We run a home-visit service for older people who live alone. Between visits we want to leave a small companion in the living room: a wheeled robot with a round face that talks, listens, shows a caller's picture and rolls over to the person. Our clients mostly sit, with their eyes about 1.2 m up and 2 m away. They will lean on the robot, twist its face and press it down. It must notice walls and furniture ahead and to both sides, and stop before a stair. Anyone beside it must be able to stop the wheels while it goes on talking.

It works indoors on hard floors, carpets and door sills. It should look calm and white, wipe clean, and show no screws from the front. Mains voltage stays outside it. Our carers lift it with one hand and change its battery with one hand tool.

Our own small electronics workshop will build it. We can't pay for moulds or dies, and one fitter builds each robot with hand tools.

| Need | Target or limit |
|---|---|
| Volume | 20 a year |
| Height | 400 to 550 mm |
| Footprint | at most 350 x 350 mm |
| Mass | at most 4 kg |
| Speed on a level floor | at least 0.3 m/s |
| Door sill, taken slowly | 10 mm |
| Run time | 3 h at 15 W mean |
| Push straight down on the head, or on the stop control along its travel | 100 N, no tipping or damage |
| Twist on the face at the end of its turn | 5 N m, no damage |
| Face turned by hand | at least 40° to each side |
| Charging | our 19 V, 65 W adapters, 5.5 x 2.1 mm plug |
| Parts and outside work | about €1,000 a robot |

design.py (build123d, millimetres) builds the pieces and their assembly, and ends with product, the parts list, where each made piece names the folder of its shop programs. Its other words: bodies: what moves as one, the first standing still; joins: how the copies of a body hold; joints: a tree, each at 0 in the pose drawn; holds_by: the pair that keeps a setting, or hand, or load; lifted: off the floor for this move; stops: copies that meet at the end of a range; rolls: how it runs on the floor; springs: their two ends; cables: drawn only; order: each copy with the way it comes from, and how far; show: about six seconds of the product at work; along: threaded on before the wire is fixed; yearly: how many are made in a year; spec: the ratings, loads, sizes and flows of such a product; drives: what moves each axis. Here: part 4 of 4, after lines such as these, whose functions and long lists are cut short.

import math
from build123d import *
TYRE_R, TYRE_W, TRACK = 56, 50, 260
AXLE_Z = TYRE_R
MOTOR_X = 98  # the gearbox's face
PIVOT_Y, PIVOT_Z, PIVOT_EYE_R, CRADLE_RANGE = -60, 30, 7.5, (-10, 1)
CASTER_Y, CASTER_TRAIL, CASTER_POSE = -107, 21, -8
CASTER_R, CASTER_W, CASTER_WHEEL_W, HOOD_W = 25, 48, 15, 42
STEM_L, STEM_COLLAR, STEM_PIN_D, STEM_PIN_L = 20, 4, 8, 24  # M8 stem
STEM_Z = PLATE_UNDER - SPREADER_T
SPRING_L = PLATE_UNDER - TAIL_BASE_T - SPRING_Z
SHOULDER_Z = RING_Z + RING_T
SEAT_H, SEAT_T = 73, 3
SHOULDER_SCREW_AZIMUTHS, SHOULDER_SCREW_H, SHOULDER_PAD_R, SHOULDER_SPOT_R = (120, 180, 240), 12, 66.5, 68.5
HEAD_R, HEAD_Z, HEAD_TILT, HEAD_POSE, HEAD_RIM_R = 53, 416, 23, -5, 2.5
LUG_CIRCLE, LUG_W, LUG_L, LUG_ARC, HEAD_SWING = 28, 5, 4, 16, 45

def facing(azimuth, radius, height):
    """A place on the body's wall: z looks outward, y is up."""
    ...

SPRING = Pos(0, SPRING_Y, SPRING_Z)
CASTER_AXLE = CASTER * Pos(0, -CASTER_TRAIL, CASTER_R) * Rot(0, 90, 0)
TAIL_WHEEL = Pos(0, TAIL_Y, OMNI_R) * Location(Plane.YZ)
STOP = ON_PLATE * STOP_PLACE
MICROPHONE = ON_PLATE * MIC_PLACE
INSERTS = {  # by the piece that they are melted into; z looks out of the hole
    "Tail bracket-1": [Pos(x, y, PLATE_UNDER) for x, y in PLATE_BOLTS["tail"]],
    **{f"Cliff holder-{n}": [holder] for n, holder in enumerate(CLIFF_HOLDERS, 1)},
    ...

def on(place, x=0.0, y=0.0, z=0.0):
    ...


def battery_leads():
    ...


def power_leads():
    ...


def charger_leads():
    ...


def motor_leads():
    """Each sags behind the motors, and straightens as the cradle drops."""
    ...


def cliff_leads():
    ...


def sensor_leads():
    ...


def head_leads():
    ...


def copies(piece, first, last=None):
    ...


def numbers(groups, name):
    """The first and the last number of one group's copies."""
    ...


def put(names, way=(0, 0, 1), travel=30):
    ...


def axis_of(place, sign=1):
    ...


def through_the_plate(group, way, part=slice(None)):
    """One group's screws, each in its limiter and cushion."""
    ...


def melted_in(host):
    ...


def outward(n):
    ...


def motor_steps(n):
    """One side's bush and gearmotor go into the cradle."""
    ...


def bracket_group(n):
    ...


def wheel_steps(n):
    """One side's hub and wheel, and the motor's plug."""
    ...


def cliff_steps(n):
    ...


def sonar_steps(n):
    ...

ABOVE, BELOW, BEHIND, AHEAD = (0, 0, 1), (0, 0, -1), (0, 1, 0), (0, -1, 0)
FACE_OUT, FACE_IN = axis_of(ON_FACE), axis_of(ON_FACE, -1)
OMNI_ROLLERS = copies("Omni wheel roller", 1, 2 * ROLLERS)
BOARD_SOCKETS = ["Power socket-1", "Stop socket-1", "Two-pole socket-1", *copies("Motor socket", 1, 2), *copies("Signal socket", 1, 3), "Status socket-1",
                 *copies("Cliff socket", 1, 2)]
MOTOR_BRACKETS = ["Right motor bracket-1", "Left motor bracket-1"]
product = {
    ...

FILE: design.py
    "joins": [
        # clinched: the sheet flows into a groove under the nut's knurl
        *([f"Clinch nut-{n}", host, "press"] for n, host in enumerate(4 * MOTOR_BRACKETS[:1] + 4 * MOTOR_BRACKETS[1:] + 2 * ["Rear panel-1"], 1)),
        *([f"Pivot stud-{n}", host, "press"] for n, host in enumerate(MOTOR_BRACKETS, 1)),
        *([f"Pivot bush-{n}", "Motor cradle-1", "press"] for n in (1, 2)),
        *([f"Cradle buffer-{n}", "Base plate-1", "glue"] for n in (1, 2)),
        *([f"Cliff sensor-{n}", f"Cliff holder-{n}", "glue"] for n in (1, 2)),
        # knurled inserts, melted in with a hot tip
        *([insert, host, "press"] for host in INSERTS for insert in copies("Insert", *numbers(INSERTS, host))),
        *([f"Battery pad-{n}", "Battery box-1", "glue"] for n in (1, 2)),
        ["Tail clip-1", "Tail pin-1", "clamp"],
        ["Caster cap-1", "Caster nut-1", "press"],
        ["Main switch-1", "Rear panel-1", "snap"], ["Grommet-1", "Base plate-1", "snap"], ["Battery socket-1", "Battery box-1", "snap"],
        *([socket, "Computer-1", "solder"] for socket in (*copies("Computer USB socket", 1, 2), "Computer network socket-1")), ["Computer heat sink-1", "Computer-1", "glue"],
        ["Camera-1", "Display carrier-1", "glue"], ["Window tape-1", "Display carrier-1", "glue"], ["Face window-1", "Window tape-1", "glue"],
        *([part, "Base board-1", "solder"] for part in (*BOARD_SOCKETS, "Controller-1")),
        # plugs hold by their spring contacts and locking ramps, and are pulled by hand
        *([f"{plug}-{n}", host, "press"] for plug, hosts in {
            "Battery plug": ["Battery socket-1"], "Power plug": ["Power socket-1"], "Stop plug": ["Stop socket-1"], "Status plug": ["Status socket-1"],
            "Charger plug": ["Charger-1"], "Charger power plug": ["Charger-1"], "Controller plug": ["Controller-1"], "Cliff plug": copies("Cliff socket", 1, 2),
            "Two-pole plug": ["Two-pole socket-1", "Converter-1", "Display-1"],
            "Motor plug": copies("Motor socket", 1, 2) + copies("Encoder", 1, 2),
            "Signal plug": [*copies("Signal socket", 1, 3), "Display-1"], "Sonar plug": copies("Sonar board", 1, 3),
            "Module plug": ["Microphone-1", "Camera-1", *copies("Cliff sensor", 1, 2)],
            "USB plug": 2 * copies("Computer USB socket", 1, 2), "Supply plug": ["Computer-1"], "Video plug": ["Computer-1", "Display-1"]}.items() for n, host in enumerate(hosts, 1)),
    ],
    "joints": [
        {"name": "cradle", "type": "hinge", "on": "frame", "moves": "cradle", "at": [0, PIVOT_Y, PIVOT_Z], "axis": [1, 0, 0], "range": list(CRADLE_RANGE),
         "lifted": True},  # it drops below its rest only when a sill lifts caster or tail wheel, or a hand the robot
        {"name": "right wheel", "type": "hinge", "on": "cradle", "moves": "right wheel", "at": [MOTOR_X, 0, AXLE_Z], "axis": [1, 0, 0]},
        {"name": "left wheel", "type": "hinge", "on": "cradle", "moves": "left wheel", "at": [-MOTOR_X, 0, AXLE_Z], "axis": [1, 0, 0]},
        {"name": "caster swivel", "type": "hinge", "on": "frame", "moves": "caster", "at": [0, CASTER_Y, STEM_Z - STEM_COLLAR], "axis": [0, 0, 1]},
        *({"name": f"caster {side} wheel", "type": "hinge", "on": "caster", "moves": f"caster {side} wheel",
           "at": list(on(CASTER_AXLE, z=s * (CASTER_W - CASTER_WHEEL_W) / 2)), "axis": axis_of(CASTER_AXLE)} for side, s in (("right", 1), ("left", -1))),
        {"name": "tail wheel", "type": "hinge", "on": "frame", "moves": "tail wheel", "at": list(on(TAIL_WHEEL)), "axis": [1, 0, 0]},
        {"name": "head seat", "type": "hinge", "on": "frame", "moves": "head", "at": [0, 0, SHOULDER_Z + SEAT_H], "axis": [0, 0, 1],
         "range": [-HEAD_SWING - HEAD_POSE, HEAD_SWING - HEAD_POSE], "holds_by": ["Friction washer-1", "Shoulder-1"]},  # set by hand
    ],
    "stops": [*({"joint": "head seat", "at": s * HEAD_SWING - HEAD_POSE, "between": ["Head shell-1", "Shoulder-1"]} for s in (-1, 1)),
              *({"joint": "cradle", "at": end, "between": ["Motor cradle-1", stop]} for end, stop in zip(CRADLE_RANGE, (MOTOR_BRACKETS[0], "Cradle buffer-1")))],
    "springs": [{"copy": "Cradle spring-1", "from": ["cradle", list(on(SPRING))], "to": ["frame", list(on(SPRING, z=SPRING_L))]}],
    "drives": [{"joint": f"{side} wheel", "by": [f"Gearmotor-{n}", f"Gearmotor shaft-{n}"], "rated": 0.5, "peak": 1.5, "speed": 480, "brake": False}
               for n, side in ((1, "right"), (2, "left"))],
    "rolls": {"along": [0, -1, 0], "wheels": [["right wheel", "Tyre-1"], ["left wheel", "Tyre-2"], ["caster right wheel", "Caster wheel-1"], ["caster left wheel", "Caster wheel-2"],
                                              ["tail wheel", *OMNI_ROLLERS]]},
    # Rails
    #   charge input 19 V, 2.5 A at most, from an outside 65 W mains adapter: the charge socket feeds the charger alone, and is dead without the adapter
    #   battery 10.8 V (9 to 12.6): through the 6.3 A time-lag fuse to the charger's battery poles, and nowhere else. The charger measures the pack's current alone:
    #     it gives 2 A, ends at 0.2 A whether the robot is on or off, and stops when the thermistor reads under 0 or over 45 C
    #   system 10.8 V (9 to 12.9), 5.5 A at most: from the charger's system poles through the main switch to J1, by 0.75 mm2 leads; the adapter feeds it, or else the pack
    #   motor rail 10.8 V, 4 A: from J1 through the stop button (J2, normally closed) to both bridges, so that the button cuts the drives alone
    #   logic 5 V, 0.5 A: regulator on the base board, for controller, encoders and ultrasonic modules
    #   sensor 3.3 V, 0.25 A: regulator on the base board, for the two cliff sensors
    #   computer 5 V, 3 A: converter fed from J3; the computer passes 5 V on to display, camera and microphone
    # Loads and inputs
    #   right and left gearmotor: bridges U1 and U2, limited to 2 A, by six-core leads from J4 and J5, which also carry the encoders' supply and channels
    #   no brakes and no fan: the bridges short the windings to stop; with the stop button pressed the gearmotors run down by their friction
    #   front, right and left ultrasonic module: controller's trigger and echo pins, by a four-core lead each from J6, J7 and J8
    #   right and left cliff sensor: controller's analog inputs, by a four-core lead each from J10 and J11; the floor lies at 170 mm, and over 280 mm,
    #     no echo or no sensor makes the controller brake
    #   charger: power good and charging, by three cores to J9; the controller keeps the bridges off while the adapter is plugged in
    #   controller: USB lead from the computer, which is also the way to program it; microphone and camera: USB leads; any USB plug may go in any port
    #   display: video and USB leads from the computer; loudspeaker: two cores from the display's amplifier
    "cables": [*battery_leads(), *power_leads(), *charger_leads(), *motor_leads(), *cliff_leads(), *sensor_leads(), *head_leads()],
    "order": [
        put("Base plate-1"),
        put("Grommet-1", travel=15), put(copies("Cradle buffer", 1, 2), BELOW, 10),
        *cliff_steps(1), *cliff_steps(2),
        put(copies("Standoff washer", 1, 4), travel=5), put(copies("Lower standoff", 1, 4), travel=50), *through_the_plate("standoffs", BELOW),
        # The cradle slides onto the first bracket's pivot, and the second bracket shuts it in.
        bracket_group(1), put("@bracket 1", outward(1), 45), *through_the_plate("brackets", BELOW, slice(4)),
        *through_the_plate("brackets", BELOW, slice(4, 8))[:-1],
        {"group": "cradle", "steps": [put("Motor cradle-1"), *motor_steps(1), *motor_steps(2)]},
        {"put": ["@cradle"], "path": [[-12, 0, 0], [0, 0, -70]]},
        bracket_group(2), put("@bracket 2", outward(2), 45), through_the_plate("brackets", BELOW, slice(4, 8))[-1],
        *(put(f"Pivot nut-{n}", outward(3 - n), 10) for n in (1, 2)),
        {"group": "tail", "steps": [
            put("Tail bracket-1"), *melted_in("Tail bracket-1"), put(["Omni wheel hub-1", *OMNI_ROLLERS], BELOW, 40), put("Tail pin-1", (1, 0, 0), 45), put("Tail clip-1", ABOVE, 10)]},
        put("@tail", BELOW, 40), *through_the_plate("tail", ABOVE),
        put("Cradle spring-1", BELOW, 40), put("Spring seat-1", BELOW, 45), put(copies("Seat screw", 1, 2), AHEAD, 15),
        *wheel_steps(1), *wheel_steps(2),
        put("Caster washer-1", BELOW),
        put(["Caster stem-1", "Caster hood-1", "Caster axle-1", *copies("Caster wheel", 1, 2)], BELOW),
        put("Caster cushion-1", travel=15), put("Caster nut-1", travel=22), put("Caster cap-1", travel=22),
        {"group": "battery box", "steps": [put("Battery box-1"), *melted_in("Battery box-1"), put(copies("Battery pad", 1, 2), BELOW, 45), put("Battery socket-1", travel=15)]},
        put("@battery box", travel=70), *through_the_plate("box", BELOW),
        {"group": "panel", "steps": [
            put("Rear panel-1"), put(copies("Clinch nut", 9, 10), travel=5),
            put("Charge socket-1", BEHIND), put("Charge socket nut-1", AHEAD), put("Fuse holder-1", BEHIND, 35), put("Fuse holder nut-1", AHEAD), put("Main switch-1", BEHIND)]},
        put("@panel", travel=60), *through_the_plate("panel", BELOW),
        {"group": "lower deck", "steps": [
            put("Lower deck-1"), put(copies("Board spacer", 1, 8)), put(copies("Deck screw", 1, 8), BELOW, 10), put(["Converter-1", "Charger-1"]), put(copies("Board screw", 1, 8), travel=10)]},
        put("@lower deck"), put(["Charger plug-1", "Charger power plug-1", "Two-pole plug-2"], travel=15), put(copies("Upper standoff", 1, 4)),
        {"group": "board", "steps": [put("Base board-1"), put([*BOARD_SOCKETS, "Controller-1"], travel=10)]},
        {"group": "upper deck", "steps": [
            put("Upper deck-1"), put(copies("Board spacer", 9, 12)), put(copies("Deck screw", 9, 12), BELOW, 10), put("@board"), put(copies("Board screw", 9, 12), travel=10)]},
        put("@upper deck"), put(copies("Deck screw", 13, 16), travel=10),
        put(["Power plug-1", "Two-pole plug-1", *copies("Motor plug", 1, 2), "Status plug-1", *copies("Cliff plug", 1, 2)], travel=15), put("Controller plug-1", (-1, 0, 0), 8),
        # The skirt's leads are snapped into its clips on the bench; their plugs hang over the rim until it is screwed down, and go straight in from above.
        {"group": "skirt", "steps": [
            put("Skirt-1"), *melted_in("Skirt-1"), *sonar_steps(1), *sonar_steps(2), *sonar_steps(3),
            put("Microphone-1", axis_of(MICROPHONE), 20), put("Microphone nut-1", axis_of(MICROPHONE, -1), 15), put("Module plug-1", axis_of(MICROPHONE, -1), 10),
            put("Stop button-1", axis_of(STOP), 35),
            {"put": ["Stop button nut-1"], "path": [[0, 0, -28], [0, -45, 0], [0, 0, -185]]}]},  # up inside the skirt, back into the pod, and up over the tags
        put("@skirt", travel=245), *through_the_plate("skirt", BELOW),
        put([*copies("Signal plug", 1, 3), "Stop plug-1"], travel=65),
        # The computer stands above the rim, so that its ports and its card lie open at the sides whenever the shoulder is off.
        {"group": "ring", "steps": [
            put("Shoulder ring-1"), *melted_in("Shoulder ring-1"),
            put(["Computer-1", *copies("Computer USB socket", 1, 2), "Computer network socket-1"]), put("Computer heat sink-1"), put(copies("Computer screw", 1, 4), travel=10)]},
        put("@ring"), put(copies("Ring washer", 1, 4), travel=3), put(copies("Ring screw", 1, 4), travel=16),
        put("Supply plug-1", BEHIND, 10), put(copies("USB plug", 3, 4), (-1, 0, 0), 10),
        {"group": "face", "steps": [
            put("Display carrier-1"), *melted_in("Display carrier-1"), put("Display-1", FACE_OUT), put(copies("Display screw", 1, 4), FACE_IN, 10), put("Camera-1", FACE_OUT, 15),
            put("Window tape-1", FACE_OUT, 10), put("Face window-1", FACE_OUT, 10), put(["Video plug-2", "Signal plug-4", "Two-pole plug-3", "Module plug-2"], FACE_IN, 15)]},
        {"group": "head", "steps": [put("Head shell-1"), put("Loudspeaker-1", FACE_OUT, 70), put(copies("Loudspeaker screw", 1, 2), FACE_OUT, 70)]},
        {"group": "shoulder", "steps": [
            put("Shoulder-1"), put("Thrust washer-1"), put("@head"), put("Friction washer-1", BELOW, 80), put("Head retainer-1", BELOW, 80),
            put(copies("Retainer screw", 1, 3), BELOW, 16), put("@face", FACE_OUT, 40), put(copies("Head screw", 1, 3), FACE_IN, 45)]},
        # One arm holds the shoulder 60 mm over its place while the other plugs in its three leads.
        put(copies("USB plug", 1, 2), (-1, 0, 0), 10), put("Video plug-1", BEHIND, 10),
        put("@shoulder", travel=60),
        *(put(f"Shoulder screw-{n}", axis_of(facing(a, 0, 0)), 12) for n, a in enumerate(SHOULDER_SCREW_AZIMUTHS, 1)),
        # The battery goes in last, with the robot on its back: the pack lies beside the opening while its plug goes in. It is changed by two screws and that plug.
        put("Battery plug-1", BELOW, 40), put("Battery-1", BELOW, 50), put("Battery door-1", BELOW, 50), put(copies("Door screw", 1, 2), BELOW, 10),
    ],
    "show": [
        {"move": {"caster swivel": 180 - CASTER_POSE, "roll": 60}, "seconds": 1},
        {"move": {"roll": 450}, "seconds": 1.6},
        {"move": {"head seat": 35}, "light": True, "seconds": 1},
        {"move": {"head seat": -30}, "seconds": 1},
        {"move": {"caster swivel": 0, "head seat": 0, "roll": 390}, "seconds": 0.8},
        {"move": {"roll": 0}, "seconds": 1.6},
    ],
    "spec": {"size": [TRACK + TYRE_W, None, HEAD_Z + HEAD_R], "grams": 3330, "volts": 10.8, "watts": 15, "run_hours": 3,
             "loads": [{"on": "Head shell-1", "newtons": 100, "way": list(BELOW), "at": [0, 10, HEAD_Z + HEAD_R - 1]},
                       {"on": "Stop button-1", "newtons": 100, "way": list(axis_of(STOP, -1)), "at": list(on(STOP, z=14))},
                       {"joint": "head seat", "newton_metres": 5}]},
}
